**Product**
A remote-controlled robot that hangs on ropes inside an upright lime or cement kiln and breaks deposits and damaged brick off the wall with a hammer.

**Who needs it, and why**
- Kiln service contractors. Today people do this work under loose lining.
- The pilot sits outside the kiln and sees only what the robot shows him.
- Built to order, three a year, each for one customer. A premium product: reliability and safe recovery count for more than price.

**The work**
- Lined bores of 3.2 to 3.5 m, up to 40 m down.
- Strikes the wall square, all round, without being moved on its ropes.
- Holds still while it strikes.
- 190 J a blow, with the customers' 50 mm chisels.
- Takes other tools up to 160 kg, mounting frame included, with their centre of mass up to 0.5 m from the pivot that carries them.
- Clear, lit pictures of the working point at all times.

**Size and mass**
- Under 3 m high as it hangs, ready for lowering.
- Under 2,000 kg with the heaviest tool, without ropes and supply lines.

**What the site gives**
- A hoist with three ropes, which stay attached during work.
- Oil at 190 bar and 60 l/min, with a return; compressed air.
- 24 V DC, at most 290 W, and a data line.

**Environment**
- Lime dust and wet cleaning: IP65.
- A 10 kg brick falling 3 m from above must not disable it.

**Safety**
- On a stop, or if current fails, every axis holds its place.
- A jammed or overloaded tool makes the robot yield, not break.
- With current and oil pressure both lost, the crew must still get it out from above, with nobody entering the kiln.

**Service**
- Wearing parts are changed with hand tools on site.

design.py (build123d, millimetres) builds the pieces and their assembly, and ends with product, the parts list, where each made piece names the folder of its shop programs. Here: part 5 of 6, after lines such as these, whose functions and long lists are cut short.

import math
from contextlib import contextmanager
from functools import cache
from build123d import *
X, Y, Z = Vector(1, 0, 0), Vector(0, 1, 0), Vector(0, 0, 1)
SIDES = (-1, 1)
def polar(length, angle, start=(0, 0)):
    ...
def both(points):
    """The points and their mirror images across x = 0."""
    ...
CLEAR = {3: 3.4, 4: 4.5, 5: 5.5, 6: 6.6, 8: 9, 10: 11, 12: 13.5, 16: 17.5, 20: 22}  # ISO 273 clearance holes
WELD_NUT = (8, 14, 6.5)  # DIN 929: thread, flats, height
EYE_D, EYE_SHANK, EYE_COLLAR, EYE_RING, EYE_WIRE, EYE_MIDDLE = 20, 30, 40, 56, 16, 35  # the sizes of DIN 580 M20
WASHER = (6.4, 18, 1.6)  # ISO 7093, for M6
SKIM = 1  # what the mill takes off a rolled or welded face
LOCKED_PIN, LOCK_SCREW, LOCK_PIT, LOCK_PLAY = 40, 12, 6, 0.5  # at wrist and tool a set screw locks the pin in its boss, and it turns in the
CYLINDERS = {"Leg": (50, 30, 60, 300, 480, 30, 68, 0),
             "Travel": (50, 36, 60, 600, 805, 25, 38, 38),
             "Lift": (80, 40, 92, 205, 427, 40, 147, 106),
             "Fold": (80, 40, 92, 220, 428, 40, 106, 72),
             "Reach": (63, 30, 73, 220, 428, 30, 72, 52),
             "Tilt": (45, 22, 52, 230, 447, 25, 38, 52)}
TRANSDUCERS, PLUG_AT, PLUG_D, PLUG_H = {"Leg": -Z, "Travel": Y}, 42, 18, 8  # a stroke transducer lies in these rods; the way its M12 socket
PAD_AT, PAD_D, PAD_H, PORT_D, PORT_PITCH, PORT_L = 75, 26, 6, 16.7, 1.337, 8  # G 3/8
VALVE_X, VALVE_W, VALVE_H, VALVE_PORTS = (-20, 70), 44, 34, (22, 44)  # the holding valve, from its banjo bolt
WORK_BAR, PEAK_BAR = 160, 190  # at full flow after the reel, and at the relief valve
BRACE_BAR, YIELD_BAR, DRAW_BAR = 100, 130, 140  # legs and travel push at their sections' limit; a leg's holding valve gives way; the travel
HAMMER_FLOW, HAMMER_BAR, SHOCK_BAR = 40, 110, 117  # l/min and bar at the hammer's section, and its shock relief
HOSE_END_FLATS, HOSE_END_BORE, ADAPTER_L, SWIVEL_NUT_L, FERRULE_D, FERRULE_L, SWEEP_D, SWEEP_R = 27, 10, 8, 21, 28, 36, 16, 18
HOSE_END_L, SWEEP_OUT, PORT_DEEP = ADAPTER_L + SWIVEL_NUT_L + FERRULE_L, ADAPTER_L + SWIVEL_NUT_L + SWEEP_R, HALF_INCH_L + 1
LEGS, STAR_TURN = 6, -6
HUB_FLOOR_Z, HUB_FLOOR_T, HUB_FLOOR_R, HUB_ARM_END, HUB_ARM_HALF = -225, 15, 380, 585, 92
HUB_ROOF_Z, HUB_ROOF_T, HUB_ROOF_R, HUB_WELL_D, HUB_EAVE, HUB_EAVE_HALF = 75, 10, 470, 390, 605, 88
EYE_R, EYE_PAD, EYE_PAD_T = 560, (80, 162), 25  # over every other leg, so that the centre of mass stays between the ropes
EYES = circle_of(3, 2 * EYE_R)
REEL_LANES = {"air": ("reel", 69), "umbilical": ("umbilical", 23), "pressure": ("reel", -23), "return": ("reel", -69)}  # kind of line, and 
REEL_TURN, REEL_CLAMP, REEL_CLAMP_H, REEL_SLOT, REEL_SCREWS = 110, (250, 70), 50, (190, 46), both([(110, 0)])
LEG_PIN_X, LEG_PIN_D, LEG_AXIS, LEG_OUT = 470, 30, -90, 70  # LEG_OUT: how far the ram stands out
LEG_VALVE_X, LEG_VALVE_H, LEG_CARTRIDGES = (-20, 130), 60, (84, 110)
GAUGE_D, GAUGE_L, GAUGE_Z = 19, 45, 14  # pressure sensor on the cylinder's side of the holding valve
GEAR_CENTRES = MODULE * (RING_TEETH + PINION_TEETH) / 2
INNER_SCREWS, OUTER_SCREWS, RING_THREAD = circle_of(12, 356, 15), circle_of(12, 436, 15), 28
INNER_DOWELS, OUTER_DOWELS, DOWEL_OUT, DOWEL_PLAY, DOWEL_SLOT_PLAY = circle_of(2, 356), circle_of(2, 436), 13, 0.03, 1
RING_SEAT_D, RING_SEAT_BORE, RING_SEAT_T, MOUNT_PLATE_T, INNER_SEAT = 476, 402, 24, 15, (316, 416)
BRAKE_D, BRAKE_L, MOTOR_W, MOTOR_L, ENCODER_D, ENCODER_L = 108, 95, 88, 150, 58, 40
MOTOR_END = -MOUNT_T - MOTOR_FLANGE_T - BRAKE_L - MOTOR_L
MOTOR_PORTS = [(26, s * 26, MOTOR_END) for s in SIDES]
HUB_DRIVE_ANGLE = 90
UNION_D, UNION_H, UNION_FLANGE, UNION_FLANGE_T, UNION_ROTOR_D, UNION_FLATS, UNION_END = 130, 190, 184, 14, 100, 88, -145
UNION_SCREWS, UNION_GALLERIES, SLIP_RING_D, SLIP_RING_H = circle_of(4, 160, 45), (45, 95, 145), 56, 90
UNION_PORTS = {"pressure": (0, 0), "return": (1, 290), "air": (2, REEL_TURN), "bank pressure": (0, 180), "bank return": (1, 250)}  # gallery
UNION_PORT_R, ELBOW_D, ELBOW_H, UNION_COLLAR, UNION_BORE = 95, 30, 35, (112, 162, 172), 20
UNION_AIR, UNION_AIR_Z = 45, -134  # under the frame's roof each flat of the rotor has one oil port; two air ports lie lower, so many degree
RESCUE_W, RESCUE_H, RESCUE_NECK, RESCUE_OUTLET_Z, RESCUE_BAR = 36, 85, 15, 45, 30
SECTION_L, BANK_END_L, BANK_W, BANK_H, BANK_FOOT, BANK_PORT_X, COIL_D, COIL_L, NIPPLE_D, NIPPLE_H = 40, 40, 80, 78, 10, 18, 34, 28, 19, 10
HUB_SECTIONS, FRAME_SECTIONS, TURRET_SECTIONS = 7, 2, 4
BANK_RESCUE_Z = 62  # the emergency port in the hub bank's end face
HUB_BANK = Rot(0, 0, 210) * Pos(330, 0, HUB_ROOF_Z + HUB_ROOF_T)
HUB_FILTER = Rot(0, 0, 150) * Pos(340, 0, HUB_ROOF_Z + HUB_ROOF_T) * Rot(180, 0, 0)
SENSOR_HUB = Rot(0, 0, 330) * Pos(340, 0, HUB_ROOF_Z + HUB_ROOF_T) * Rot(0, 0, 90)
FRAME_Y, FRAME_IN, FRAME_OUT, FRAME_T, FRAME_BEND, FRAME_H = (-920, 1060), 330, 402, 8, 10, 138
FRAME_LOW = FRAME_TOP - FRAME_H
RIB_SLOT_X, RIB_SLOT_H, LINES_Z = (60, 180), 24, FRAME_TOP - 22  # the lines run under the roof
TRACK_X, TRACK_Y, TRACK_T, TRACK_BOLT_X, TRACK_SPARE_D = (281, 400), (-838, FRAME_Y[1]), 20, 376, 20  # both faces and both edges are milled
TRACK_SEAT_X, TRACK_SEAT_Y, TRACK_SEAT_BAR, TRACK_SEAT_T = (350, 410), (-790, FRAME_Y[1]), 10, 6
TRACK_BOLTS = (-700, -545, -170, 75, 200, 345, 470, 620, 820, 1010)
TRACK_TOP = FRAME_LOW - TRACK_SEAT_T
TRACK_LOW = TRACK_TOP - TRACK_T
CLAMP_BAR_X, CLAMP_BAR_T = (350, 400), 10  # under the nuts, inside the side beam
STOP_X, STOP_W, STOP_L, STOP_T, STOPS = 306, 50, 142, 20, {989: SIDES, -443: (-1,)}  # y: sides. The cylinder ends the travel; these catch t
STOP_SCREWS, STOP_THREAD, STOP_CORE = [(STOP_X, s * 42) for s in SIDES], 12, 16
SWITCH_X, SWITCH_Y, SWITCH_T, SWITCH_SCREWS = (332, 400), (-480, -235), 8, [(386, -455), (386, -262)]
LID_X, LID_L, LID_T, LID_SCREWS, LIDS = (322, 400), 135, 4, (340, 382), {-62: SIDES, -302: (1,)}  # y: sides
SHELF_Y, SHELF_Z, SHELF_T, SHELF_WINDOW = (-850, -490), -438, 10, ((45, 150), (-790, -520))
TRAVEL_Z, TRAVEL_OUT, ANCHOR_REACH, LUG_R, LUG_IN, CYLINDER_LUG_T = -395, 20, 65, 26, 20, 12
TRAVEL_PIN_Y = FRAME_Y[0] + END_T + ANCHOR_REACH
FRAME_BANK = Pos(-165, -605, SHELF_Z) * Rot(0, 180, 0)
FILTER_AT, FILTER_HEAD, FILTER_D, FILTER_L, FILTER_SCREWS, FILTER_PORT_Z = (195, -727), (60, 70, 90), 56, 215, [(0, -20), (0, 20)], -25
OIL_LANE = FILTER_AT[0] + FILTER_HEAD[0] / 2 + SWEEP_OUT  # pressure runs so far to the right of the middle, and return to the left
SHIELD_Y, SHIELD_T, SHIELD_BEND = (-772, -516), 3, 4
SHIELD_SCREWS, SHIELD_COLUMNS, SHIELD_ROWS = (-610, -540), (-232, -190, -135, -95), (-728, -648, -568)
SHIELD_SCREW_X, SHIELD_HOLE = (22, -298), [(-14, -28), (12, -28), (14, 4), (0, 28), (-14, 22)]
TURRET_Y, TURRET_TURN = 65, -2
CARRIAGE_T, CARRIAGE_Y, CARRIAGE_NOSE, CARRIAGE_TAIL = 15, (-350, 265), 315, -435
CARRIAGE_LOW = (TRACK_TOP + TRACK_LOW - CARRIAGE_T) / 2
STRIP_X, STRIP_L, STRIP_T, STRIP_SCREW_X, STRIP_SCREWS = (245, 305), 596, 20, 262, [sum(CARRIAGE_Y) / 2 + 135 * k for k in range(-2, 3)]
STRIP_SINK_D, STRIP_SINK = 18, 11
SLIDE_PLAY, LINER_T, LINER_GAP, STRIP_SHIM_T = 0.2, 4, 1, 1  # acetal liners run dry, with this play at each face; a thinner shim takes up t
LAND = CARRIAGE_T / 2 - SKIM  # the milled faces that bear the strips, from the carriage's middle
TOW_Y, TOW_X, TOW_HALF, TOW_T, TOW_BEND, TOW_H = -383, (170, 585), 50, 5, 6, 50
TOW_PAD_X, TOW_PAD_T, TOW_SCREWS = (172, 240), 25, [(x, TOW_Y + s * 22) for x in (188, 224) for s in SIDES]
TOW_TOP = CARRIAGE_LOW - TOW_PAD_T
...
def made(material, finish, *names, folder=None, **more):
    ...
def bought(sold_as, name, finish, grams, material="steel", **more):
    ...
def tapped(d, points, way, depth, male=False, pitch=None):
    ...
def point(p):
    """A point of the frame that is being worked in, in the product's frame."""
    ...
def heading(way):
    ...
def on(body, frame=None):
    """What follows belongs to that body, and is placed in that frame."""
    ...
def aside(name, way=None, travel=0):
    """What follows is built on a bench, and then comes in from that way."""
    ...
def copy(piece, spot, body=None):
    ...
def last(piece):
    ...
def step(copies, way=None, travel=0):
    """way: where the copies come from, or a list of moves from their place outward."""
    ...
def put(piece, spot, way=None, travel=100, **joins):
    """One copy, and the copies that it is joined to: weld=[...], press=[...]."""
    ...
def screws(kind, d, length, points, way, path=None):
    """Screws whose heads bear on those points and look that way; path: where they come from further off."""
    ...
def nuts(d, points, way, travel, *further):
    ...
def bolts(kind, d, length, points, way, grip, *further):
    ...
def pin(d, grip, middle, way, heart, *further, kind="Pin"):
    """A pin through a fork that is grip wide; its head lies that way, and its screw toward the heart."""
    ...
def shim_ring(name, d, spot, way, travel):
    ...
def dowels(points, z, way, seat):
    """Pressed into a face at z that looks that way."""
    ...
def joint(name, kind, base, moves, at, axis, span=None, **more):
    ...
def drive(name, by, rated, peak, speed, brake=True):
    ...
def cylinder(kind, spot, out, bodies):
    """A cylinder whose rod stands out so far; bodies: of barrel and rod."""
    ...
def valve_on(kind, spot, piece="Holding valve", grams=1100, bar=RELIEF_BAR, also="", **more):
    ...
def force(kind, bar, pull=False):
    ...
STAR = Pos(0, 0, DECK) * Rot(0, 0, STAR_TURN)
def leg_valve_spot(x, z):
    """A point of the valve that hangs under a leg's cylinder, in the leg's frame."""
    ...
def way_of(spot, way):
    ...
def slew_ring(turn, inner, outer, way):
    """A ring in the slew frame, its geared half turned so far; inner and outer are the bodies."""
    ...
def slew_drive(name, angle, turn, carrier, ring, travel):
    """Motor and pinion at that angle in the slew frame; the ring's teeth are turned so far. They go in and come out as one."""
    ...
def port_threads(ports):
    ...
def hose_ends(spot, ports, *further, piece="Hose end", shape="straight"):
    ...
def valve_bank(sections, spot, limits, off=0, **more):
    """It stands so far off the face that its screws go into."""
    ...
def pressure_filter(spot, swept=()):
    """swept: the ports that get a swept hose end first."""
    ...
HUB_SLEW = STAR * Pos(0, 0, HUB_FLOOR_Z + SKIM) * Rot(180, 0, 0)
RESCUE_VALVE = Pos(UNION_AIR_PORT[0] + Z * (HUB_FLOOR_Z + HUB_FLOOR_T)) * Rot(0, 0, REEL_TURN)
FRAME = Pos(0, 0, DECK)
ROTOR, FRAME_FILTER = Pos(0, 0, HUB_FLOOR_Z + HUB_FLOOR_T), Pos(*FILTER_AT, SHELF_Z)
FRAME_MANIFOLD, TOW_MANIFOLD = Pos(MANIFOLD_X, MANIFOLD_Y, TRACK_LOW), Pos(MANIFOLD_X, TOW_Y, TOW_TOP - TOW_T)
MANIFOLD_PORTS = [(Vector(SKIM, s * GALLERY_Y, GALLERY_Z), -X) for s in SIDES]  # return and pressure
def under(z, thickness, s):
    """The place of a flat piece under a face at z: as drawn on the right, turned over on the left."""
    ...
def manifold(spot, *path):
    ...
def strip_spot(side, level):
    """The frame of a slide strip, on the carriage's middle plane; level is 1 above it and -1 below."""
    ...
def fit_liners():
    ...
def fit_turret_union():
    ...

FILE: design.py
def fit_carriage():
    made(S355, BLACK, "Carriage plate", "Ring seat", "Cylinder lug", "Tow pad", "Slew stop")
    made(S235, BLACK, "Tow arm", "Track lid")
    made(S355, BLACK, "Track", "Clamp bar")
    made(S235, YELLOW, "End stop")
    made(S355, "zinc steel", "Upper strip", "Lower strip")
    made(STAINLESS, "stainless steel", "Strip shim")
    made("aluminium 6061-T6", "aluminium", "Switch plate")
    top, eye = CARRIAGE_LOW + CARRIAGE_T, TRAVEL_PIN_Y + CYLINDERS["Travel"][4] + TRAVEL_OUT
    barrel = Pos(0, TRAVEL_PIN_Y, TRAVEL_Z) * Rot(0, 0, 90)
    with aside("travel cylinder", [Y * 385, Z * -200]):
        by = cylinder("Travel", barrel, TRAVEL_OUT, ("frame", "carriage"))
        valve_on("Travel", barrel)
    grip = 2 * (LUG_IN + CYLINDER_LUG_T)
    pin(25, grip, (0, TRAVEL_PIN_Y, TRAVEL_Z), X, (0, FRAME_Y[0], TRAVEL_Z), Vector(28, 0, 0), Y * 120, Z * -200)
    with aside("carriage", [Z * -75, Y * 150, Z * -300]):
        with on("carriage"):
            base = put("Carriage plate", Pos(0, 0, CARRIAGE_LOW))
            seat = put("Ring seat", Pos(0, TURRET_Y, CARRIAGE_LOW) * Rot(180, 0, 0), -Z, 20, weld=[base])
            put("Slew stop", Pos(0, TURRET_Y, CARRIAGE_LOW - SLEW_STOP_T) * Rot(0, 0, TURRET_TURN), -Z, 40, weld=[base])
            for x in (-grip / 2, LUG_IN):
                put("Cylinder lug", across_x(x, eye, TRAVEL_Z), Z, 20, weld=[base])
            dowels([(x, y + TURRET_Y) for x, y in OUTER_DOWELS], CARRIAGE_LOW - RING_SEAT_T, -Z, seat)
            for s in SIDES:
                put("Strip shim", strip_spot(s, 1) * Pos(0, 0, LAND), Z, 20)
                put("Upper strip", strip_spot(s, 1) * Pos(0, 0, LAND + STRIP_SHIM_T), Z, 20)
                put("Lower strip", strip_spot(s, -1) * Pos(0, 0, LAND), -Z, 20)
            screws("Socket screw", 10, 40, [(s * STRIP_SCREW_X, y, CARRIAGE_LOW + SKIM - STRIP_T + STRIP_SINK) for s in SIDES for y in STRIP_SCREWS], -Z)
            fit_turret_union()
            with on("carriage", TURRET_SLEW):
                ring = slew_ring(-TURRET_TURN, "turret", "carriage", -Z)
            screws("Socket screw", 12, 60, [(x, y + TURRET_Y, top) for x, y in OUTER_SCREWS], Z)
        with on("turret", TURRET):
            weld_turret(ring)
        for s in SIDES:
            put("Track", under(TRACK_TOP, TRACK_T, s), X * s, 40)
        with on("carriage"):
            fit_liners()
        for middle, sides in STOPS.items():
            for s in sides:
                put("End stop", Pos(s * STOP_X, middle, TRACK_LOW - STOP_T), -Z, 20)
                screws("Socket screw", 10, 30, [(s * x, y + middle, TRACK_TOP) for x, y in STOP_SCREWS], Z)
    for s in SIDES:
        put("Clamp bar", under(FRAME_LOW + FRAME_T + CLAMP_BAR_T, CLAMP_BAR_T, s), Y, FRAME_Y[1] - FRAME_Y[0])
        bolts("Hex bolt", 12, 65, [(s * TRACK_BOLT_X, y, TRACK_LOW) for y in TRACK_BOLTS], -Z, TRACK_T + TRACK_SEAT_T + FRAME_T + CLAMP_BAR_T, X * (s * 150))
    put("Switch plate", under(TRACK_LOW, SWITCH_T, -1), -Z, 20)
    screws("Button screw", 8, 20, [(-x, y, TRACK_LOW - SWITCH_T) for x, y in SWITCH_SCREWS], -Z)
    for y, sides in LIDS.items():
        for s in sides:
            put("Track lid", Pos(0, y, 0) * under(TRACK_LOW, LID_T, s), -Z, 20)
            screws("Button screw", 8, 20, [(s * x, y, TRACK_LOW - LID_T) for x in LID_SCREWS], -Z)
    with on("carriage"):
        pin(25, grip, (0, eye, TRAVEL_Z), X, (0, eye, top), X * 30, Y * 480, Z * -400)
        put("Tow pad", Pos(0, 0, TOW_TOP), -Z, 20)
        with aside("tow arm", X, 450):
            put("Tow arm", Pos())
            seats = manifold(TOW_MANIFOLD)
            bolts("Button screw", 8, 70, [p + Z * (MANIFOLD_H + TOW_T) for p in seats], Z, MANIFOLD_H + TOW_T)
        screws("Hex bolt", 10, 40, [(x, y, TOW_TOP - TOW_T) for x, y in TOW_SCREWS], -Z)
    joint("travel", "slide", "frame", "carriage", (0, eye, TRAVEL_Z), Y, (-TRAVEL_OUT, CYLINDERS["Travel"][3] - TRAVEL_OUT))
    drive("travel", by, force("Travel", DRAW_BAR, pull=True), force("Travel", PEAK_BAR, pull=True), 100)


def fit_oil_supply():
    made(S235, YELLOW, "Valve shield")
    valve_bank(FRAME_SECTIONS, FRAME_BANK, f": a dump valve, open without current, and one with pressure limiters at {BRACE_BAR} and {DRAW_BAR} bar, G 1/2 through ports", threads=port_threads(FRAME_BANK_PORTS.values()))
    pressure_filter(FRAME_FILTER, FILTER_PORTS[1:])
    for spot, ports in ((FRAME_FILTER, FILTER_PORTS[:1]), (FRAME_BANK, FRAME_BANK_PORTS.values())):
        hose_ends(spot, ports)
    put("Valve shield", Pos(), -Z, 260)
    screws("Button screw", 8, 12, [(x, y, z - SHIELD_T) for x, z in zip(SHIELD_SCREW_X, (SHELF_Z, TRACK_LOW)) for y in SHIELD_SCREWS], -Z)
    name = f"festoon C-rail {RAIL_W} x {RAIL_H} x {RAIL_WALL} with two hose trolleys, 20 kg each"
    bought(name, "Festoon rail", BLUE, 2700)
    bought(name, "Trolley", "blackened steel", 850)
    step([copy("Festoon rail", Pos(RAIL_X, 0, RAIL_Z)), *(copy("Trolley", Pos(RAIL_X, y, RAIL_Z), f"trolley {k + 1}") for k, y in enumerate(TROLLEYS))], -Y, 1700)
    screws("Set screw", 5, 16, [(RAIL_X, y, RAIL_Z + RAIL_H + 16) for y in HANGERS], Z)
    screws("Socket screw", 8, 65, manifold(FRAME_MANIFOLD, Z * -10, Y * 25), -Z)
    for k, y in enumerate(TROLLEYS):
        share = (k + 1) / (len(TROLLEYS) + 1)
        joint(f"trolley {k + 1}", "slide", "frame", f"trolley {k + 1}", (RAIL_X, y, RAIL_Z), Y, (-TRAVEL_OUT * share, (CYLINDERS["Travel"][3] - TRAVEL_OUT) * share))
        COUPLES.append({"follows": f"trolley {k + 1}", "drive": "travel", "ratio": share, "cable": True})


TURRET = FRAME * Pos(0, TURRET_Y, 0) * Rot(0, 0, TURRET_TURN)
TURRET_SLEW = TURRET * Pos(0, 0, BASE_TOP - SKIM)

ARMS = {1: TURRET * Pos(0, *SHOULDER) * Rot(ARM_1_ANGLE, 0, 0), 2: TURRET * Pos(0, *WRIST) * Rot(ARM_2_ANGLE, 0, 0), 3: TURRET * Pos(0, *WRIST)}
TOOL = ARMS[3] * Pos(0, ARM_3, 0) * Rot(TOOL_ANGLE, 0, 0)


def pair(piece, inside, thickness, at=(0, 0), turn=0, **joins):
    """Two like plates, left and right, whose inner faces lie so far from the middle."""
    return [put(piece, across_x(s * inside - thickness * (s < 0), *at) * Rot(0, 0, turn), X * s, 30, **{kind: [others[s > 0]] if kind == "weld" and len(others) == 2 else others for kind, others in joins.items()}) for s in SIDES]


def weld_turret(ring):
    made(S355, BLACK, "Turret base", "Turret cheek", "Slew lug")
    made(S355, BLUE, "Doubler 40", "Fork ring")
    with aside("turret", -Z, 100):
        base = put("Turret base", Pos(0, 0, BASE_LOW))
        pair("Doubler 40", CHEEK_IN + CHEEK_T, DOUBLER_T, SHOULDER, weld=pair("Turret cheek", CHEEK_IN, CHEEK_T, weld=[base]))
        put("Slew lug", across_y(SLEW_LUG_Y[1], 0, BASE_TOP), Z, 20, weld=[base])
        dowels(INNER_DOWELS, BASE_TOP - SKIM, Z, base)
        with on("turret", TURRET_SLEW):
            slew_drive("turret slew", TURRET_DRIVE_ANGLE, -TURRET_TURN, "turret", ring, 90)
    screws("Hex bolt", 12, 40, [(x, y, BASE_LOW) for x, y in INNER_SCREWS], -Z)
    joint("turret slew", "hinge", "carriage", "turret", (0, 0, BASE_TOP), Z, RANGES["turret slew"])


def bushes(d, half, at, seats, length=None):
    length = length or BUSHES[d][1]
    made(BRONZE, "bronze", name := f"Bush {d}x{length}")
    for s, seat in zip(SIDES, seats):
        put(name, aim((s * half, *at), X * s), X * s, length + 5, press=[seat])


def bush_fork(at, sides):
    """A ring on each side of a fork, and a bush through both, pressed in from between them."""
    made(BRONZE, "bronze", name := f"Bush {LOCKED_PIN}x{FORK_T}")
    rings = pair("Fork ring", FORK_IN + FORK_T - DOUBLER_T, DOUBLER_T, at, weld=sides)
    for s, seats in zip(SIDES, zip(sides, rings)):
        put(name, aim((s * FORK_IN, *at), X * -s), X * -s, FORK_T + 5, press=seats)


def weld_arm(number, bosses, locked=()):
    """bosses: pin, place and length of each that has bushes; locked: place of each that holds its pin fast, and the way its screw looks."""
    half, side = BOXES[number][:2]
    made(S355, BLUE, name := f"Arm {number} side", f"Top web {number}", f"Bottom web {number}", *(f"Boss {d}x{length}" for d, _, length in bosses), *["Pin boss"] * bool(locked))
    sides = pair(name, half - side, side)
    now["steps"][0] = {"put": sides[:1]}
    bottom = put(f"Bottom web {number}", Pos(), -Z, 120, weld=sides)
    top = put(f"Top web {number}", Pos(), Z, 150, weld=sides if locked else [*sides, bottom])
    seats = [put(f"Boss {d}x{length}", across_x(-length / 2, *at), X, length + 10, weld=sides) for d, at, length in bosses]
    for at, way in locked:
        put("Pin boss", across_x(-half, *at) * Rot(0, 0, 90 * way), X, 2 * half + 10, weld=[*sides, top, *[bottom] * ((at, way) == TOOL_LOCK)])
    if number == 1:
        pair("Doubler 40", half, DOUBLER_T, (ARM_1, 0), weld=sides)
    if number == 2:
        bush_fork((0, 0), sides)
    for (d, at, length), seat in zip(bosses, seats):
        bushes(d, length / 2, at, [seat, seat])


WRIST_LOCK, TOOL_LOCK = ((0, 0), -1), ((ARM_3, 0), 1)


def locked_pin(at, way):
    with on("arm 3", ARMS[3]):
        pin(LOCKED_PIN, round(2 * (FORK_IN + FORK_T + LOCK_PLAY)), (0, *at), X, (0, at[0], at[1] + way), kind="Locked pin")


def angle_sensor(x, u, v):
    bought("inclination sensor, one axis, 360 degrees, CANopen, 24 V 0.05 A, IP69K, two M12 plugs", "Angle sensor", "black plastic", 110, "PBT-GF30")
    put("Angle sensor", across_x(x, u, v), X, 30)
    screws("Button screw", 5, 20, [(x + SENSOR_H, u + s * SENSOR_PITCH / 2, v) for s in SIDES], X)


def dress_arm(number):
    bought("hose clamp, polypropylene, for two hoses to 21 mm and two to 13 mm", "Hose clamp", "black plastic", 70, "PP")
    bought("screw coupling DN12, 350 bar, with two crimped hose ends", "Hose coupling", "bright steel", 620)
    half = BOXES[number][0]
    angle_sensor(half, *SENSORS[number])
    for s in SIDES:
        spots = [Pos(s * half, *at) * Rot(0, 0, 90 - 90 * s) * Location(Plane.YZ) for at in CLAMPS[number]]
        if number < len(BOXES):
            step([copy("Hose clamp", spot) for spot in spots], X * s, 30)
        else:
            with aside(f"couplings {s}", X * s, 30):
                rear = put("Hose clamp", spots[0])
                ends = [put("Hose coupling", aim((s * (half + min(LANES)), SENSORS[number][0], v), Y), Y, CLAMP_W + 5, clamp=[rear]) for v in COUPLINGS[s]]
                put("Hose clamp", spots[1], Y, CLAMP_W + 5, clamp=ends)
        screws("Button screw", 8, 65, [(s * (half + CLAMP_H), *at) for at in CLAMPS[number]], X * s)


def in_turret(frame, at):
    return tuple((TURRET.inverse() * frame * Pos(0, *at)).position)[1:]


def heart_of(number):
    return (0, *in_turret(ARMS[number], HEARTS[number]))


def doubler_heart(number, at):
    return (0, *in_turret(ARMS[number], (at[0], at[1] + 1)))


def arm_cylinder(kind, base, eye, links, way, grips, side=1, valve=valve_on):
    """A cylinder from base to eye, in the turret's frame; links: the bodies that carry the two pins."""
    length, angle = math.dist(base, eye), bearing(base, eye)
    spot = Pos(0, *base) * Rot(angle, 0, 0) * Rot(0, 0, 90) * Rot(90 - 90 * side, 0, 0)
    out, (stroke, _, d) = length - CYLINDERS[kind][4], CYLINDERS[kind][3:6]
    barrel, rod = f"{kind.lower()} barrel", f"{kind.lower()} rod"
    with aside(f"{kind.lower()} cylinder", way, 200), on(barrel):
        by = cylinder(kind, spot, out, (barrel, rod))
        valve(kind, spot)
    for body, at, grip in zip(links, (base, eye), grips):
        if grip:
            with on(body):
                pin(d, grip, (0, *at), X, heart_of(int(body[-1])))
    joint(barrel, "hinge", links[0], barrel, (0, *base), X)
    joint(rod, "slide", barrel, rod, (0, *eye), way_of(spot, X), (-out, stroke - out))
    LOOPS.append({"between": [rod, links[1]], "at": point((0, *eye)), "axis": heading(X)})
    BARRELS[kind] = TURRET * spot
    return by


BARRELS = {}


def lever(pivot, base, eye):
    """How far a cylinder's line passes from its joint, in metres."""
    return abs((Vector(*base) - Vector(*pivot)).cross(Vector(*eye) - Vector(*pivot)).Z) / math.dist(base, eye) / 1000


def bearing(start, end):
    return math.degrees(math.atan2(end[1] - start[1], end[0] - start[0]))


def least_lever(name, pivot, base, eye):
    """It is shortest at one end of the joint's range."""
    return min(lever(pivot, base, polar(math.dist(pivot, eye), bearing(pivot, eye) + angle, pivot)) for angle in RANGES[name])


def tilt_lever(angle):
    """The tilt cylinder's lever about the tool's pin, through rocker and link."""
    crank = polar(CRANK_L, CRANK_ANGLE + angle, (ARM_3, 0))
    span = math.dist(ROCKER_AT, crank)
    knee = polar(ROCKER_L, bearing(ROCKER_AT, crank) - math.degrees(math.acos((ROCKER_L**2 + span**2 - LINK_L**2) / (2 * ROCKER_L * span))), ROCKER_AT)
    return lever((ARM_3, 0), knee, crank) * lever(ROCKER_AT, TILT_EYE, knee) / lever(ROCKER_AT, knee, crank)


def guarded_valve(kind, spot):
    made(S235, "#3c4446 paint", "Rod guard")
    valve_on(kind, spot, "Tilt valve", 1050, threads=tapped(6, [(x, y, VALVE_H) for x, y in TILT_VALVE_SCREWS], -Z, 12))
    face = spot * Pos(PAD_AT, 0, CYLINDERS[kind][2] / 2 + PAD_H + VALVE_H)
    put("Rod guard", face, way_of(spot, Z), 30)
    screws("Button screw", 6, 12, [(face * Pos(x, y, ROD_GUARD_T)).position for x, y in TILT_VALVE_SCREWS], way_of(spot, Z))


def fit_arm():
    made(S355, BLUE, "Rocker", "Link side", "Link web")
    width = {n: 2 * BOXES[n][0] for n in BOXES}
    with aside("arm 1", -Z, 260), on("arm 1", ARMS[1]):
        weld_arm(1, [(40, (0, 0), SHOULDER_BOSS)])
        dress_arm(1)
        with on("arm 1", TURRET):
            eye = in_turret(ARMS[1], LIFT_EYE)
            lift = arm_cylinder("Lift", LIFT_BASE, eye, ("turret", "arm 1"), Z, (0, width[1]), -1)
            base, fold_eye = in_turret(ARMS[1], FOLD_BASE), in_turret(ARMS[2], FOLD_EYE)
            fold = arm_cylinder("Fold", base, fold_eye, ("arm 1", "arm 2"), Z, (width[1], 0))
    for at in (SHOULDER, LIFT_BASE):
        for s in SIDES:
            shim_ring("Fork shim", 40, aim((s * CHEEK_IN, *at), X * -s), -Z, 90)
    pin(40, 2 * (CHEEK_IN + CHEEK_T + DOUBLER_T), (0, *SHOULDER), X, (0, SHOULDER[0], 0), kind="Greased pin")
    pin(40, 2 * (CHEEK_IN + CHEEK_T), (0, *LIFT_BASE), X, (0, *HEARTS["turret"]))
    levers = {"arm 1": ("Lift", lift, least_lever("arm 1", SHOULDER, LIFT_BASE, eye), 20), "arm 2": ("Fold", fold, least_lever("arm 2", ELBOW, base, fold_eye), 25)}
    with aside("arm 2", -Z, 200), on("arm 2", ARMS[2]):
        weld_arm(2, [(40, (ARM_2, 0), width[2])])
        dress_arm(2)
        with on("arm 2", TURRET):
            base, eye = in_turret(ARMS[2], REACH_BASE), in_turret(ARMS[3], REACH_EYE)
            reach = arm_cylinder("Reach", base, eye, ("arm 2", "arm 3"), Z, (width[2], 0), -1)
    levers["arm 3"] = ("Reach", reach, least_lever("arm 3", WRIST, base, eye), 30)
    with on("arm 1"):
        pin(40, width[1] + 2 * DOUBLER_T, (0, *ELBOW), X, doubler_heart(1, (ARM_1, 0)), kind="Greased pin")
    with on("arm 2"):
        pin(40, width[2], (0, *fold_eye), X, heart_of(2))
    with aside("arm 3", -Z, 200), on("arm 3", ARMS[3]):
        weld_arm(3, [(25, ROCKER_AT, width[3])], (WRIST_LOCK, TOOL_LOCK))
        dress_arm(3)
    locked_pin(*WRIST_LOCK)
    with on("arm 3"):
        pin(30, width[3], (0, *eye), X, heart_of(3))
    tilt = arm_cylinder("Tilt", in_turret(ARMS[3], KNEE), in_turret(ARMS[3], TILT_EYE), ("rocker", "arm 3"), -Z, (0, width[3]), 1, guarded_valve)
    levers["tilt"] = ("Tilt", tilt, min(map(tilt_lever, RANGES["tilt"])), 45)
    half, link = BOXES[3][0], Pos(0, *KNEE) * Rot(bearing(KNEE, CRANK_PIN), 0, 0)
    with on("rocker", ARMS[3]):
        with aside("link", -Z, 100), on("link", ARMS[3] * link):
            web = put("Link web", Pos(0, 0, 3 - LINK_R))
            sides = pair("Link side", half - LINK_T, LINK_T, weld=[web])
            for u in (0, LINK_L):
                bushes(25, half, (u, 0), sides, LINK_T)
        pair("Rocker", half + SIDE_GAP, ROCKER_T, ROCKER_AT, ROCKER_ANGLE)
        for at, other in ((ROCKER_AT, KNEE), (KNEE, ROCKER_AT)):
            pin(25, ROCKER_GRIP, (0, *at), X, (0, *other), kind="Greased pin")
        joint("rocker", "hinge", "arm 3", "rocker", (0, *ROCKER_AT), X)
        joint("link", "hinge", "rocker", "link", (0, *KNEE), X)
        joint("tilt", "hinge", "arm 3", "tool", (0, ARM_3, 0), X, RANGES["tilt"])
        LOOPS.append({"between": ["link", "tool"], "at": point((0, *CRANK_PIN)), "axis": heading(X)})
    for name, base, at in (("arm 1", "turret", SHOULDER), ("arm 2", "arm 1", ELBOW), ("arm 3", "arm 2", WRIST)):
        joint(name, "hinge", base, name, (0, *at), X, RANGES[name], **({"after": UNFOLD[name]} if name in UNFOLD else {}))
    # Rated where the lever is shortest, in the direction that lifts the tool; in mid-range it is up to twice as long
    for name, (kind, by, arm, speed) in levers.items():
        lifts_by_pull = kind in ("Lift", "Fold")
        drive(name, by, force(kind, WORK_BAR, lifts_by_pull) * arm, force(kind, PEAK_BAR, lifts_by_pull) * arm, speed)


def dress_turret():
    made("ABS", BLUE, "Left cover", "Right cover")
    bought("large washer ISO 7093, 6.4 x 18 x 1.6", "Large washer", "zinc steel", 2.8)
    bought("CAN junction box, die-cast, IP69K, 24 V 15 A, M12 sockets", "Junction box", "#23302c paint", 1300, "aluminium")
    bought(f"spacer tube {BANK_SPACER_D} x {CLEAR[8]} x {BANK_SPACER_L}, steel", "Bank spacer", "zinc steel", 98)
    for spot in TURRET_BANKS:
        step([copy("Bank spacer", Pos(*at)) for at in bank_feet(TURRET_SECTIONS, spot)], -Z, 20)
        valve_bank(TURRET_SECTIONS, spot, f", the last a tool section: flow limited to {HAMMER_FLOW} l/min, a pressure limiter at {HAMMER_BAR} bar and a shock relief at {SHOCK_BAR} bar", BANK_SPACER_L)
    put("Junction box", Pos(0, 0, BASE_LOW), -Z, 60)
    screws("Socket screw", 6, 20, [(x, y, BASE_LOW - 10) for x, y in JUNCTION_SCREWS], -Z)
    for s, name in zip(SIDES, ("Left cover", "Right cover")):
        put(name, Pos(), X * s, 200)
        for p, way in cover_screws(s):
            put("Large washer", aim(p, way), way, 10)
            screws("Button screw", 6, 16, [p + way * WASHER[2]], way)


HAMMER = TOOL * Pos(0, HAMMER_Y, CRADLE_LOW)


def fit_tool():
    made(S355, BLUE, "Cradle plate", "Cradle ear")
    made(S235, BLUE, "Hood foot", "Laser hood", "End rib", "Whole rib", "Half rib")
    bought("green spot laser 520 nm, class 2M, M18 housing, 24 V 0.1 A, IP67", "Laser", "#35e070 plastic", 85, "stainless steel", threads=tapped(LASER_D, [(0, 0, 0)], Z, LASER_L, True, 1))
    with aside("cradle", -Z, 200):
        bush_fork((0, 0), pair("Cradle ear", FORK_IN, EAR_T, weld=[put("Cradle plate", Pos(0, 0, CRADLE_LOW))]))
        screws("Button screw", 6, 16, [(x, y, CRADLE_LOW) for x, y in CRADLE_SCREWS], -Z)
    locked_pin(*TOOL_LOCK)
    pin(25, 2 * (FORK_IN + EAR_T), (0, *polar(CRANK_L, CRANK_ANGLE - TOOL_ANGLE)), X, (0, *HEARTS["cradle"]), kind="Greased pin")
    angle_sensor(FORK_IN + EAR_T, *TOOL_SENSOR)
    with on("tool", HAMMER):
        name = f"hydraulic hammer (percussion cylinder with spool valve and gas spring at {GAS_BAR} bar), {CHISEL_D} mm chisel, 190 J, 25 to 50 l/min at {HAMMER_BAR} bar, 600 to 1200 blows a minute"
        for part, finish, grams, material in (("Gas head", BLUE, 8800, "steel"), ("Hammer body", BLUE, 20300, "steel"), ("Front head", "#85837a paint", 12900, "steel"), ("Tool bush", "steel", 2500, "hardened steel"),
                                              ("Retainer", "steel", 150, "hardened steel"), ("Tie rod", "blackened steel", 500, "alloy steel"), ("Hammer seal", "black rubber", 6, "rubber NBR"),
                                              ("Hammer piston", "ground steel", PISTON_GRAMS, "hardened steel"), ("Chisel", "#7d8074 paint", 5000, "hardened steel")):
            bought(name, part, finish, grams, material)
        PIECES["Tie rod"]["threads"] = tapped(TIE_D, [(0, 0, TIE_END)], Z, TIE_THREAD, male=True)
        PIECES["Front head"]["threads"] = tapped(TIE_D, [(x, y, TIE_END) for x, y in TIE_RODS], Z, TIE_THREAD)
        fixed = [copy(part, Pos()) for part in ("Hammer body", "Gas head", "Front head", "Tool bush", "Retainer")]
        fixed += [copy("Tie rod", Pos(x, y, 0)) for x, y in TIE_RODS] + [copy("Hammer seal", Pos(0, 0, z)) for z in HAMMER_SEALS]
        moving = [copy("Hammer piston", Pos(), "piston"), copy("Chisel", Pos(), "chisel")]
        step(fixed + moving, -Z, 100)
        JOINS.append([last("Retainer"), last("Front head"), "press"])
        screws("Socket screw", 12, 35, [(x, y, -HAMMER_FLANGE_T) for x, y in HAMMER_SCREWS], -Z)
        joint("percussion", "slide", "tool", "piston", (0, 0, PISTON_Z[0]), Z, (-DRIVE_ON, BLOW))
        joint("chisel", "slide", "tool", "chisel", (0, 0, NOSE), Z, (0, CHISEL_FLOAT), holds_by="load")
        # Oil lifts the piston against the gas, which then throws it at the chisel
        lift, joules = math.pi / 40 * (PISTON_LAND_D**2 - PISTON_D**2), math.pi / 40 * PISTON_D**2 * GAS_BAR * BLOW / 1000
        drive("percussion", [fixed[0], moving[0]], lift * 100, lift * SHOCK_BAR, round(1000 * math.sqrt(2000 * joules / PISTON_GRAMS), -2), brake=False)
    with aside("laser hood", -Z, 150):
        hood = put("Laser hood", Pos())
        foot = put("Hood foot", Pos(0, 0, HOOD_TOP), Z, 20, weld=[hood])
        put("End rib", across_y(LASER_HOOD_Y[0]), -Y, 20, weld=[hood, foot])
        put("Whole rib", across_y(WHOLE_RIB_Y + RIB_PLATE_T / 2), -Z, 140, weld=[hood, foot])
        for y in HALF_RIB_Y:
            for s in SIDES:
                put("Half rib", Pos(0, y - RIB_PLATE_T / 2, 0) * Rot(0, 0, 90 - 90 * s) * across_y(RIB_PLATE_T / 2), -Z, 140, weld=[hood, foot])
        step([copy("Laser", Pos(x, y, LASER_HOOD[1][1] - LASER_HOOD_T)) for x, y in LASERS], -Z, LASER_L + 5)
    screws("Button screw", 8, 20, [(x, y, HOOD_TOP) for x, y in HOOD_SCREWS], -Z)


RACK = FRAME * Pos(RACK_AT) * Rot(RACK_LEAN, 0, 0)
PODS = {s: RACK * across_y(POD_Y, s * POD_X, POD_Z) for s in SIDES}


def along_x(x, y, z, s=1, sunk=Z):
    """The place of a profile that runs from that point to +x, or to -x; its counterbores look that way."""
    return Location(Plane((x, y, z), x_dir=sunk.cross(X * s), z_dir=X * s))


def slot_nuts(points, way, run):
    """Nuts under points on a face that looks that way, slid in from the end that lies toward run."""
    bought("hammer nut for profile 40, slot 8, M6, steel", "Slot nut", "zinc steel", 4.6, "mild steel", threads=tapped(6, [(0, 0, SLOT_NUT[4])], -Z, SLOT_NUT[2] + SLOT_NUT[4]))
    for p in sorted((Vector(*p) for p in points), key=run.dot):
        put("Slot nut", Location(Plane(p - way * PROFILE_LIP, x_dir=run, z_dir=way)), run, 760)


def glands(points, twins, way, wall):
    """twins: for each point, whether two leads pass there."""
    seals = {"Cable gland": f"a seal for one cable of {LINES['cable'][0]} mm", "Twin gland": f"a two-hole seal for {LINES['lead'][0]} mm leads"}
    pieces = [list(seals)[twin] for twin in twins]
    for piece in dict.fromkeys(pieces):
        bought(f"cable gland M{GLAND_D} x 1.5 with {seals[piece]}, nickel-plated brass, IP68", piece, "nickel", 70, "brass", threads=tapped(GLAND_D, [(0, 0, 0)], -Z, GLAND_THREAD, True, 1.5))
    bought(f"locknut M{GLAND_D} x 1.5 for a cable gland, nickel-plated brass", "Gland nut", "nickel", 7, "brass", threads=tapped(GLAND_D, [(0, 0, 0)], Z, GLAND_NUT_T, pitch=1.5))
    step([copy(piece, Location(Plane(p, x_dir=X, z_dir=way))) for piece, p in zip(pieces, points)], way, 20)
    step([copy("Gland nut", aim(Vector(*p) - way * wall, -way)) for p in points], -way, 20)


def build_rack():
    made(ALU_BAR, "aluminium", "Post", "Cross bar", "Sill", "Upright", "Back bar")
    made("aluminium 6061-T6", "#151c28 paint", "Tie plate")
    bought("3D laser scanner with dome window, PoE, 12 W, IP67", "Scanner", "#8d8f88 paint", 650, "aluminium")
    bought("air valve 3/2, G 1/4, 24 V 0.2 A, with non-return valve", "Air valve", "brass", 260, "brass")
    bought("air distributor block, G 1/4, one inlet and two outlets, with push-in fittings", "Air block", "brass", 520, "brass")
    made(S235, BLACK, "Pod bracket", "Pod arm")
    low, edge, inner, core = POST_Z[0], POST_X + PROFILE / 2, UPRIGHT_X - PROFILE / 2, CORE_SEATS[8][1]
    put("Cross bar", along_x(-CROSS_L / 2, POST_Y, CROSS_BARS[0]))
    for s in SIDES:
        with aside(f"upright {s}", -Z, 20):
            put("Upright", Pos(s * UPRIGHT_X, POST_Y, low + PROFILE))
            slot_nuts([(s * inner, POST_Y, AIR_VALVE_Z)], X * -s, Z)
            put("Sill", along_x(s * inner, POST_Y, SILL_Z, s, -Z), -Z, 20)
            slot_nuts([(s * x, y, low) for x, y in TIE_SCREWS if y == POST_Y], -Z, X * s)
            screws("Flange screw", 8, 50, [(s * UPRIGHT_X, POST_Y, SILL_Z - core)], -Z)
        screws("Flange screw", 8, 50, [(s * UPRIGHT_X, POST_Y, CROSS_BARS[0] + core)], Z)
        put("Post", Pos(s * POST_X, POST_Y, low), X * s, 20)
    for z in CROSS_BARS[1:]:
        put("Cross bar", along_x(-CROSS_L / 2, POST_Y, z), Y, 60)
    for s in SIDES:
        with aside(f"pod bracket {s}", X * s, 20):
            bracket = put("Pod bracket", across_x(s * POD_BRACKET_X - POD_BRACKET_T * (s < 0)))
            put("Pod arm", Pos(0, 0, POD_ARM_Z) * Rot(0, 90 - 90 * s, 0), X * s, 20, weld=[bracket])
        screws("Button screw", 8, 75, [(s * POD_ARM_X, *at) for at in POST_SCREWS], X * s)
    for z in (SILL_Z, TOP_BAR_Z):
        with aside(f"back bar {z}", -Y, 20):
            put("Back bar", along_x(-edge, BACK_Y, z))
            slot_nuts([(x, BOX_Y[1], height) for x, height in BOX_SCREWS if height == z], -Y, X)
            if z == SILL_Z:
                slot_nuts([(x, y, low) for x, y in both(TIE_SCREWS) + SCANNER_SCREWS if y == BACK_Y], -Z, X)
                slot_nuts([(0, BACK_Y, low + PROFILE)], Z, X)
            else:
                slot_nuts([(s * POST_X, BACK_Y + PROFILE / 2, z) for s in SIDES], Y, X)
    screws("Flange screw", 6, 35, [(s * POST_X, POST_Y + CORE_SEATS[6][1], TOP_BAR_Z) for s in SIDES], Y)
    for s in SIDES:
        screws("Button screw", 8, 35, [(s * POD_ARM_X, *BACK_SCREW)], X * s)
        put("Tie plate", under(low, TIE_PLATE_T, s), -Z, 20)
    put("Scanner", Pos(0, 0, low), -Z, 20)
    screws("Button screw", 6, 16, [(x, y, low - TIE_PLATE_T) for x, y in both(TIE_SCREWS) + SCANNER_SCREWS], -Z)
    for s in SIDES:
        put("Air valve", Location(Plane((s * inner, POST_Y, AIR_VALVE_Z), x_dir=-Z, z_dir=X * -s)), Y, 60)
        screws("Socket screw", 6, 35, [(s * (inner - AIR_VALVE[0]), POST_Y, AIR_VALVE_Z)], X * -s)
    put("Air block", Pos(0, 0, low + PROFILE), Z, 40)
    screws("Socket screw", 6, 35, [(0, BACK_Y, low + PROFILE + AIR_BLOCK_H)], Z)


def pivot_threads(width):
    return [thread for s in SIDES for thread in tapped(6, [(s * width / 2, 0, 0)], X * -s, AIM_THREAD)]


def aimed(at):
    """The place of a lamp or camera in its pod."""
    return Pos(*at, POD_T + POD_DEPTH - AIM_REACH) * Rot(180 - POD_DIP, 0, 0)


def build_pod(s):
    made(STAINLESS, "#857c6e paint", "Pod front", "Pod facet", "Pod side", "Pod top", "Pod lid")
    made(STAINLESS, "stainless steel", "Pod tag", "Aiming stay")
    bought(f"hexagon weld nut DIN 929 M{WELD_NUT[0]}, stainless", "Weld nut", "stainless steel", 6, STAINLESS, threads=tapped(WELD_NUT[0], [(0, 0, 0)], Z, WELD_NUT[2]))
    made("PC", "clear", "Pod pane")
    bought("LED work lamp, 8 cells, 24 V 10 W, IP69K", "Work lamp", "#1b1d1e paint", 700, "aluminium", threads=pivot_threads(LAMP[0]))
    bought("PoE camera with microphone, 90 degree lens, 7 W, IP69K", "Camera", "#141516 paint", 480, "aluminium", threads=pivot_threads(CAMERA_W))
    bought("side-jet air nozzle, brass, M10 x 1, for 8 mm tube", "Air nozzle", "brass", 60, "brass", threads=tapped(NOZZLE_D, [(0, 0, 0)], -Z, 14, True, 1))
    back = POD_T + POD_DEPTH
    with aside(f"pod {s}", Y, 100), on("frame", PODS[s]):
        lid = put("Pod lid", POD_LID)
        for x, y in POD_NUTS:
            put("Weld nut", aim((x, y, back), -Z), -Z, 10, weld=[lid])
        glands([(*POD_GLAND, back + POD_LID_T)], [True], Z, POD_LID_T)
        put("Air nozzle", Pos(*NOZZLE_AT, back) * Rot(0, 180, 0), -Z, 30)
        for k, (piece, at, stays) in enumerate(AIMED):
            with aside(f"aimed {s} {k}", -Z, 40):
                put(piece, aimed(at))
                for side, (x, way) in zip(SIDES, stays):
                    put("Aiming stay", Location(Plane((x, at[1], back), x_dir=X * way, z_dir=-Z)), X * side, 20)
                    screws("Socket screw", 6, 12, [(x + side * AIM_T * (way == side), at[1], back - AIM_REACH)], X * side)
            bolts("Button screw", 6, 20, [(x + way * AIM_HOLE, at[1], back + POD_LID_T) for x, way in stays], Z, POD_LID_T + AIM_T)
        with aside(f"pod shell {s}", -Z, 180):
            front = put("Pod front", Pos())
            top = put("Pod top", Location(pod_face("top")[0]), Y, 20, weld=[front])
            for place in (lambda plane: plane, mirrored):
                facet = put("Pod facet", Location(place(pod_face("facet")[0])), -Y, 20, weld=[front])
                spot = Location(place(pod_face("side")[0]))
                put("Pod side", spot, X * math.copysign(1, spot.position.X), 20, weld=[front, top, facet])
            put("Pod pane", Pos(0, 0, POD_T), Z, 180, glue=[front])
        keel = pod_face("keel")[0]
        if s < 0:
            put("Pod tag", Location(keel.offset(POD_T)), keel.z_dir, 20)
        for k, (p, way) in enumerate(pod_screws()):
            screws("Button screw", 4, 8, [p + way * POD_T * (1 + (s < 0 and k < 2))], way)
    screws("Button screw", WELD_NUT[0], 20, [(s * POD_X + x, POD_BACK - POD_ARM_T, POD_ARM_Z + z) for x, z in POD_ARM_SCREWS], -Y)

def build_box():
    made("steel DC01", "#8c8f8a paint", "Box shell", "Box side", "Door frame", "Box door")
    made("foam", "black rubber", "Door gasket")
    bought("blind rivet nut M6, spacer head 4 mm, closed end, sheet 0.5-3, steel", "Rivet nut", "zinc steel", 6, threads=tapped(6, [(0, 0, -6)], -Z, RIVET_NUT_DEPTH - 6))
    made(ALU_SHEET, "aluminium", "Chassis", "Hood")
    made(S235, "zinc steel", "Hood stay")
    made("FR4", "green", "Stop board")
    bought(f"rubber buffer {BUFFER_D} x {BUFFER_H}, 70 Shore A, M{BUFFER_SCREW} female at both ends", "Rubber buffer", "black rubber", 125, "rubber NR",
           threads=tapped(BUFFER_SCREW, [(0, 0, 0)], Z, BUFFER_THREAD) + tapped(BUFFER_SCREW, [(0, 0, BUFFER_H)], -Z, BUFFER_THREAD))
    bought("spacer sleeve 3.2 x 6 x 10, aluminium", "Board spacer", "aluminium", 0.6, "aluminium")
    bought("mobile controller, 24 V 0.5 A, Ethernet, CAN on 5 M12 sockets, each with a short-proof 1 A sensor supply, IP67", "Controller", "#2b2d30 paint", 1200, "aluminium")
    bought("PoE switch, 7 M12 ports and a supply socket, 24 V 1.5 A", "Ethernet switch", "#2b4f8a paint", 520, "aluminium")
    bought("safety relay, 24 V 0.2 A, two channels with cross-fault detection, force-guided contacts 24 V 8 A, monitored reset, signal output, PL e", "Safety relay", "#e0b814 plastic", 380, "PA6")
    bought("inclinometer, two axes, CANopen, 24 V 0.05 A", "Inclinometer", "#d9701a plastic", 140, "PBT-GF30")
    wall, face = BOX_Y[1] - BOX_T, BOX_Y[0] - BOX_T
    with aside("box", -Y, 40):
        shell = put("Box shell", Pos())
        sides = pair("Box side", BOX_HALF - BOX_T, BOX_T, weld=[shell])
        rim = put("Door frame", across_y(BOX_Y[0]), -Y, 20, weld=[shell, *sides])
        for x, z in DOOR_SCREWS:
            put("Rivet nut", aim((x, face, z), -Y), -Y, RIVET_NUT_L + 2, crimp=[rim])
        put("Door gasket", across_y(face), -Y, 20, glue=[rim])
        for s in SIDES:
            put("Hood stay", Pos(0, STAY_Y, 0) * Rot(0, 0, 90 - 90 * s) * across_x(BOX_HALF), X * s, 20)
            screws("Hex bolt", 6, 16, [(s * (BOX_HALF - BOX_T), STAY_Y + y, z) for y, z in STAY_SCREWS], X * -s, [X * (-s * 100), Y * -300])
            nuts(6, [(s * (BOX_HALF + STAY_T), STAY_Y + y, z) for y, z in STAY_SCREWS], X * s, 12)
        glands([(x, BOX_Y[1], z) for x, z in GLANDS.values()], [use in TWIN_GLANDS for use in GLANDS], Y, BOX_T)
        step([copy("Rubber buffer", aim((x, wall, z), -Y)) for x, z in BUFFERS], -Y, 300)
        screws("Hex bolt", BUFFER_SCREW, 12, [(x, BOX_Y[1], z) for x, z in BUFFERS], Y)
    screws("Button screw", 6, 12, [(x, wall, z) for x, z in BOX_SCREWS], -Y)
    with aside("electronics", -Y, 300):
        put("Chassis", across_y(CHASSIS_Y + CHASSIS_T))
        for name, (x, z) in IN_BOX.items():
            put(name, across_y(CHASSIS_Y, x, z), -Y, 20)
            screws("Socket screw", 4, 8, [(u, CHASSIS_Y - 4, v) for u, v in unit_screws(name)], -Y)
        spots = [(BOARD_AT[0] + x, BOARD_AT[1] + y) for x, y in BOARD_HOLES]
        step([copy("Board spacer", across_y(CHASSIS_Y, x, z)) for x, z in spots], -Y, 20)
        put("Stop board", across_y(CHASSIS_Y - STANDOFF_H, *BOARD_AT), -Y, 20)
        screws("Socket screw", 3, 16, [(x, CHASSIS_Y - STANDOFF_H - BOARD_T, z) for x, z in spots], -Y)
    screws("Hex bolt", BUFFER_SCREW, 12, [(x, CHASSIS_Y, z) for x, z in BUFFERS], -Y)
    put("Box door", across_y(face - RIVET_NUT_HEAD_T), -Y, 20)
    screws("Button screw", 6, 20, [(x, face - RIVET_NUT_HEAD_T - BOX_T, z) for x, z in DOOR_SCREWS], -Y)
    put("Hood", Pos(), -Z, 100)
    bolts("Button screw", 8, 20, [(x, y, HOOD_LINE[1][1] - HOOD_T) for x, y in HOOD_BOLTS], -Z, HOOD_T + STAY_T)


def fit_rack():
    made(STAINLESS, "stainless steel", "Rack shim")
    made(S235, "zinc steel", "Nut plate")
    made(S235, BLACK, "Left stay", "Right stay")
    with aside("rack", -Z, 200):
        build_rack()
    for s, stay in zip(SIDES, ("Left stay", "Right stay")):
        put("Rack shim", across_x(s * RACK_FOOT_X - RACK_SHIM_T * (s > 0), POST_Y), -Y, RACK_SHIM_W + 10)
        put("Nut plate", across_x(s * (POST_X - PROFILE / 2) - NUT_PLATE_T * (s > 0), POST_Y), X * -s, 20)
        bolts("Hex bolt", 8, 80, [(s * (RACK_FOOT_X + RACK_FOOT_T), POST_Y, z) for z in RACK_FOOT_BOLTS], X * s, NUT_PLATE_T + PROFILE + RACK_SHIM_T + RACK_FOOT_T)
        with on("frame", FRAME):
            put(stay, across_x(s * POD_ARM_X), [Z * -15, X * (s * 6), Z * -150, Y * 60, Z * -400])
            screws("Flange screw", 10, 20, [(s * x, y, TRACK_LOW - RACK_STAY_T) for x, y in RACK_STAY_SCREWS], -Z, [Z * -200, Y * 60, Z * -400])
        screws("Flange screw", 10, 20, [(s * (POD_ARM_X + RACK_STAY_T), *at) for at in RACK_STAY_ENDS], X * s)
        build_pod(s)
    build_box()


FRAMES = {"star": STAR, "turret": TURRET, "tool": TOOL, **{f"arm {n}": frame for n, frame in ARMS.items()}}


def spot_of(frame, *p):
    return (frame * Pos(*p)).position


def run(body, *corners, frame=None):
    """Straight stretches on one body, with a bend at each corner."""
    return body, frame, [Vector(*p) for p in corners], None


def via(body, p, way, frame=None):
    return body, frame, [Vector(*p)], Vector(*way)


def bends(corners, radius):
    ways = [(b - a).normalized() for a, b in zip(corners, corners[1:])]
    backs = [0, *(radius * math.tan(math.radians(u.get_angle(v)) / 2) for u, v in zip(ways, ways[1:])), 0]
    fits = [min(1, (b - a).length / max(p + q, 1)) for a, b, p, q in zip(corners, corners[1:], backs, backs[1:])]
    stations = [(corners[0], ways[0])]
    for k in range(1, len(ways)):
        back = backs[k] * min(fits[k - 1], fits[k])
        stations += [(corners[k] - ways[k - 1] * back, ways[k - 1]), (corners[k] + ways[k] * back, ways[k])]
    stations.append((corners[-1], ways[-1]))
    return [b for a, b in zip([None, *stations], stations) if a is None or (b[0] - a[0]).length > 0.5]


def line(kind, *parts):
    """The line hangs free between its parts."""
    (d, finish), through = LINES[kind], []
    for body, frame, corners, way in parts:
        with on(body, FRAMES.get(body, FRAME) if frame is None else frame):
            through += [[body, point(p), heading(u)] for p, u in (bends(corners, BEND_DIAMETERS * d + 2) if way is None else [(corners[0], way)])]
    CABLES.append({"d": d, "finish": finish, "through": through})


def at_height(p, z):
    return (*tuple(p)[:2], z)


def bank_port(spot, sections, k, s):
    return spot_of(spot, s * BANK_PORT_X, section_y(sections, k), BANK_H + NIPPLE_H)


def lay_star_lines():
    floor, roof, end = HUB_FLOOR_Z + HUB_FLOOR_T, HUB_ROOF_Z + HUB_ROOF_T, (HUB_SECTIONS * SECTION_L + BANK_END_L) / 2
    ports = {name: (*polar(UNION_PORT_R, angle), floor + UNION_GALLERIES[gallery] + ELBOW_H) for name, (gallery, angle) in UNION_PORTS.items()}
    ports["umbilical"] = (0, 0, floor + UNION_H + SLIP_RING_H)
    ports["air"] = spot_of(RESCUE_VALVE, 0, 0, RESCUE_H + NIPPLE_H)
    for x, y in EYES:
        line("rope", run("star", (x, y, REEL_Z), (x, y, roof + EYE_PAD_T + EYE_MIDDLE + (EYE_RING + EYE_WIRE) / 2)))
    for name, (kind, along) in REEL_LANES.items():
        held = polar(along, REEL_TURN)
        line(kind, run("star", (*held, REEL_Z), (*held, REEL_SLACK[0]), at_height(ports[name], REEL_SLACK[1]), ports[name]))

    # Oil through the filter to the bank, back, and on to legs and slew motor
    (inlet, outlet), arch = (spot_of(HUB_BANK, 0, s * end, BANK_H) for s in SIDES), HUB_ARCH_Z + 70
    before, into, out, behind = (spot_of(HUB_FILTER, s * (FILTER_HEAD[0] / 2 + off), 0, FILTER_PORT_Z) for s, off in ((-1, 75), (-1, 0), (1, 0), (1, 65)))
    line("main", run("star", ports["bank pressure"], at_height(ports["bank pressure"], into.Z), before, into))
    line("main", run("star", out, behind, at_height(behind, arch), at_height(inlet, arch), inlet))
    line("main", run("star", ports["bank return"], at_height(ports["bank return"], arch), at_height(outlet, arch), outlet))
    spout, riser = (spot_of(RESCUE_VALVE, 0, RESCUE_W / 2 + NIPPLE_H + off, RESCUE_OUTLET_Z) for off in (0, 45))
    bend, emergency = (spot_of(HUB_BANK, 0, -end - BANK_END_L / 2 - off, BANK_RESCUE_Z) for off in (80, 0))
    line("work", run("star", spout, riser, at_height(riser, bend.Z), bend, emergency))
    motor = STAR.inverse() * HUB_SLEW * Rot(0, 0, -HUB_DRIVE_ANGLE) * Pos(GEAR_CENTRES, 0, 0)
    for k, angle in enumerate(HUB_SERVES):
        level, bank_angle = HUB_ARCH_Z + 15 * abs(k - HUB_SECTIONS // 2), HUB_BANK.orientation.Z % 360
        round_the_well = [(*polar(200, (angle + bank_angle) / 2), level)] * (abs(angle - bank_angle) > 100)
        for s in SIDES:
            port = bank_port(HUB_BANK, HUB_SECTIONS, k, s)
            tail = [spot_of(Rot(0, 0, angle), x, s * 11, HUB_LANE_Z) for x in (HUB_DROP_R, LEG_PIN_X + PAD_AT + LEG_VALVE_X[0])] if angle != HUB_DRIVE_ANGLE else [spot_of(motor, *MOTOR_PORTS[s > 0])]
            line("work", run("star", port, at_height(port, level), *round_the_well, at_height(tail[0], level), *tail))

    # Valve rail and CAN from the slip ring, and the leads of the encoder and of the legs' sensors
    def from_slip_ring(spot, z):
        angle, low = spot.position.get_signed_angle(X, Z), floor + UNION_H + SLIP_RING_H / 2
        return [(*polar(r, -angle), height) for r, height in ((SLIP_RING_D / 2, low), (110, low), (110, z))]

    def to_sensor_hub(k, z):
        mouth = spot_of(SENSOR_HUB, *unit_sockets("Sensor hub")[k])
        return at_height(mouth, z), mouth

    row, side_z, encoder = UNITS["Sensor hub"][1][0], BANK_H / 2, spot_of(motor, 0, 0, MOTOR_END - ENCODER_L)
    line("cable", run("star", *from_slip_ring(HUB_BANK, roof + side_z), *(spot_of(HUB_BANK, x, y, side_z) for x, y in ((-120, 0), (-120, -end), (-BANK_W / 2, -end)))))
    line("lead", run("star", *from_slip_ring(SENSOR_HUB, HUB_LEAD_Z), *to_sensor_hub(row + 3, HUB_LEAD_Z)))
    line("lead", run("star", *(spot_of(HUB_BANK, 0, end + y, side_z) for y in (BANK_END_L / 2, 70)), *to_sensor_hub(3, HUB_LEAD_Z + 48)))
    line("lead", run("star", encoder, at_height(encoder, HUB_LEAD_Z + 48), (*polar(GEAR_CENTRES, 30), HUB_LEAD_Z + 48), *to_sensor_hub(4, HUB_LEAD_Z + 48)))
    plug = (LEG_PIN_X + PLUG_AT, 0, LEG_AXIS + CYLINDERS["Leg"][2] / 2 + PLUG_H)
    gauge = leg_valve_spot(LEG_VALVE_X[0] - GAUGE_L, GAUGE_Z)
    for leg in range(LEGS):
        s, away = (1, leg) if leg < LEGS // 2 else (-1, LEGS - 1 - leg)
        for j, start in enumerate(([gauge, (GAUGE_RISE_R, 0, gauge[2])], [plug, at_height(plug, STROKE_LANE[1]), (STROKE_LANE[0], 0, STROKE_LANE[1])])):
            z = HUB_LEAD_Z + 8 * (away + 3 * (1 - j))
            corners = [*start, at_height(start[-1], z), *((*polar(HUB_RING_R, -s * n * 180 / LEGS), z) for n in range(2 * away + 1))]
            line("lead", run("star", *(spot_of(Rot(0, 0, leg * 360 / LEGS), *p) for p in corners), *to_sensor_hub(j * row + (row - 1 - away if s > 0 else away), z)))


def air_from_union(s, lane, to):
    """From an air port of the rotor, under the cables, to a lane through the rib."""
    (x, y), z = polar(UNION_ROTOR_D / 2, -UNION_AIR), ROTOR.position.Z + UNION_AIR_Z
    turn = y * lane / x
    return [(s * x, y, z), (s * lane, turn, z), (s * lane, turn - 80, LINES_Z), (s * lane, to, LINES_Z)]


def down_the_rack(x):
    """From between the frame's end and its shelf to the rack's front."""
    return [(x, RACK_WAY_Y, SHELF_Z - 20), spot_of(FRAME.inverse() * RACK, x, RACK_LANE_Y, -90)]


def socket(name, use):
    x, y, height = unit_sockets(name)[SOCKETS[name].index(use)]
    return (IN_BOX[name][0] + x, CHASSIS_Y - height, IN_BOX[name][1] + y)


def terminal(name):
    return (BOARD_AT[0] + TERMINALS[name][0], CHASSIS_Y - STANDOFF_H - BOARD_T, BOARD_AT[1] + TERMINALS[name][1])


def in_box(*ends):
    """The leads lie in layers, one in front of the other."""
    return [ends[0], *((x, BOX_LANE_Y - 10 * (len(CABLES) % BOX_LAYERS), z) for x, _, z in ends), ends[1]]


def from_box(end, gland, off=0, y=RACK_LANE_Y):
    """From a socket or terminal, out through that gland."""
    x, z = GLANDS[gland]
    return in_box(end, (x + off, y, z))


def up_the_rack(end, gland, off=0):
    """From a socket or terminal through that gland, and up the rack's front."""
    return run("frame", *from_box(end, gland, off), (GLANDS[gland][0] + off, RACK_LANE_Y, -200), frame=RACK)


def hose_tips(spot, ports):
    return [spot_of(spot, *(mouth + way * HOSE_END_L)) for mouth, way in ports]


def lay_frame_lines():
    # Pressure from the union through the filter and the bank to the manifold; the return goes back through the bank
    (drain, feed), (outlet, _) = hose_tips(ROTOR, ROTOR_PORTS), hose_tips(FRAME_FILTER, FILTER_PORTS)
    bank, (near, far) = dict(zip(FRAME_BANK_PORTS, hose_tips(FRAME_BANK, FRAME_BANK_PORTS.values()))), MAIN_LANES
    line("feed", run("frame", feed, (OIL_LANE, 0, LINES_Z), (OIL_LANE, outlet.Y, LINES_Z), (OIL_LANE, outlet.Y, outlet.Z + SWEEP_R + FERRULE_L)))
    tip = bank["from filter"]
    line("feed", run("frame", outlet, outlet - X * 37, (-5, near, tip.Z), (tip.X, near, tip.Z), tip))
    for kind, tip, lane, mouth in zip(("return", "feed"), (bank["from manifold"], bank["to manifold"]), (far, near), hose_tips(FRAME_MANIFOLD, MANIFOLD_PORTS)):
        line(kind, run("frame", tip, (tip.X, lane, tip.Z), (0, lane, tip.Z), (120, mouth.Y, mouth.Z), mouth))
    tip = bank["to union"]
    line("return", run("frame", tip, (tip.X, MAIN_RISE_Y, tip.Z), (-OIL_LANE, MAIN_RISE_Y, LINES_Z), (-OIL_LANE, 0, LINES_Z), drain))
    for s, along in zip(SIDES, VALVE_PORTS):
        port, valve = bank_port(FRAME_BANK, FRAME_SECTIONS, 1, s), Vector(-VALVE_W / 2, TRAVEL_PIN_Y + PAD_AT + along, TRAVEL_Z + CYLINDERS["Travel"][2] / 2 + PAD_H + VALVE_H / 2)
        lane, low = -80 + 8 * s, -587 - 7 * s
        line("work", run("frame", port, at_height(port, low), (lane, -445, low), (lane, -445, valve.Z), (lane, valve.Y, valve.Z), valve))
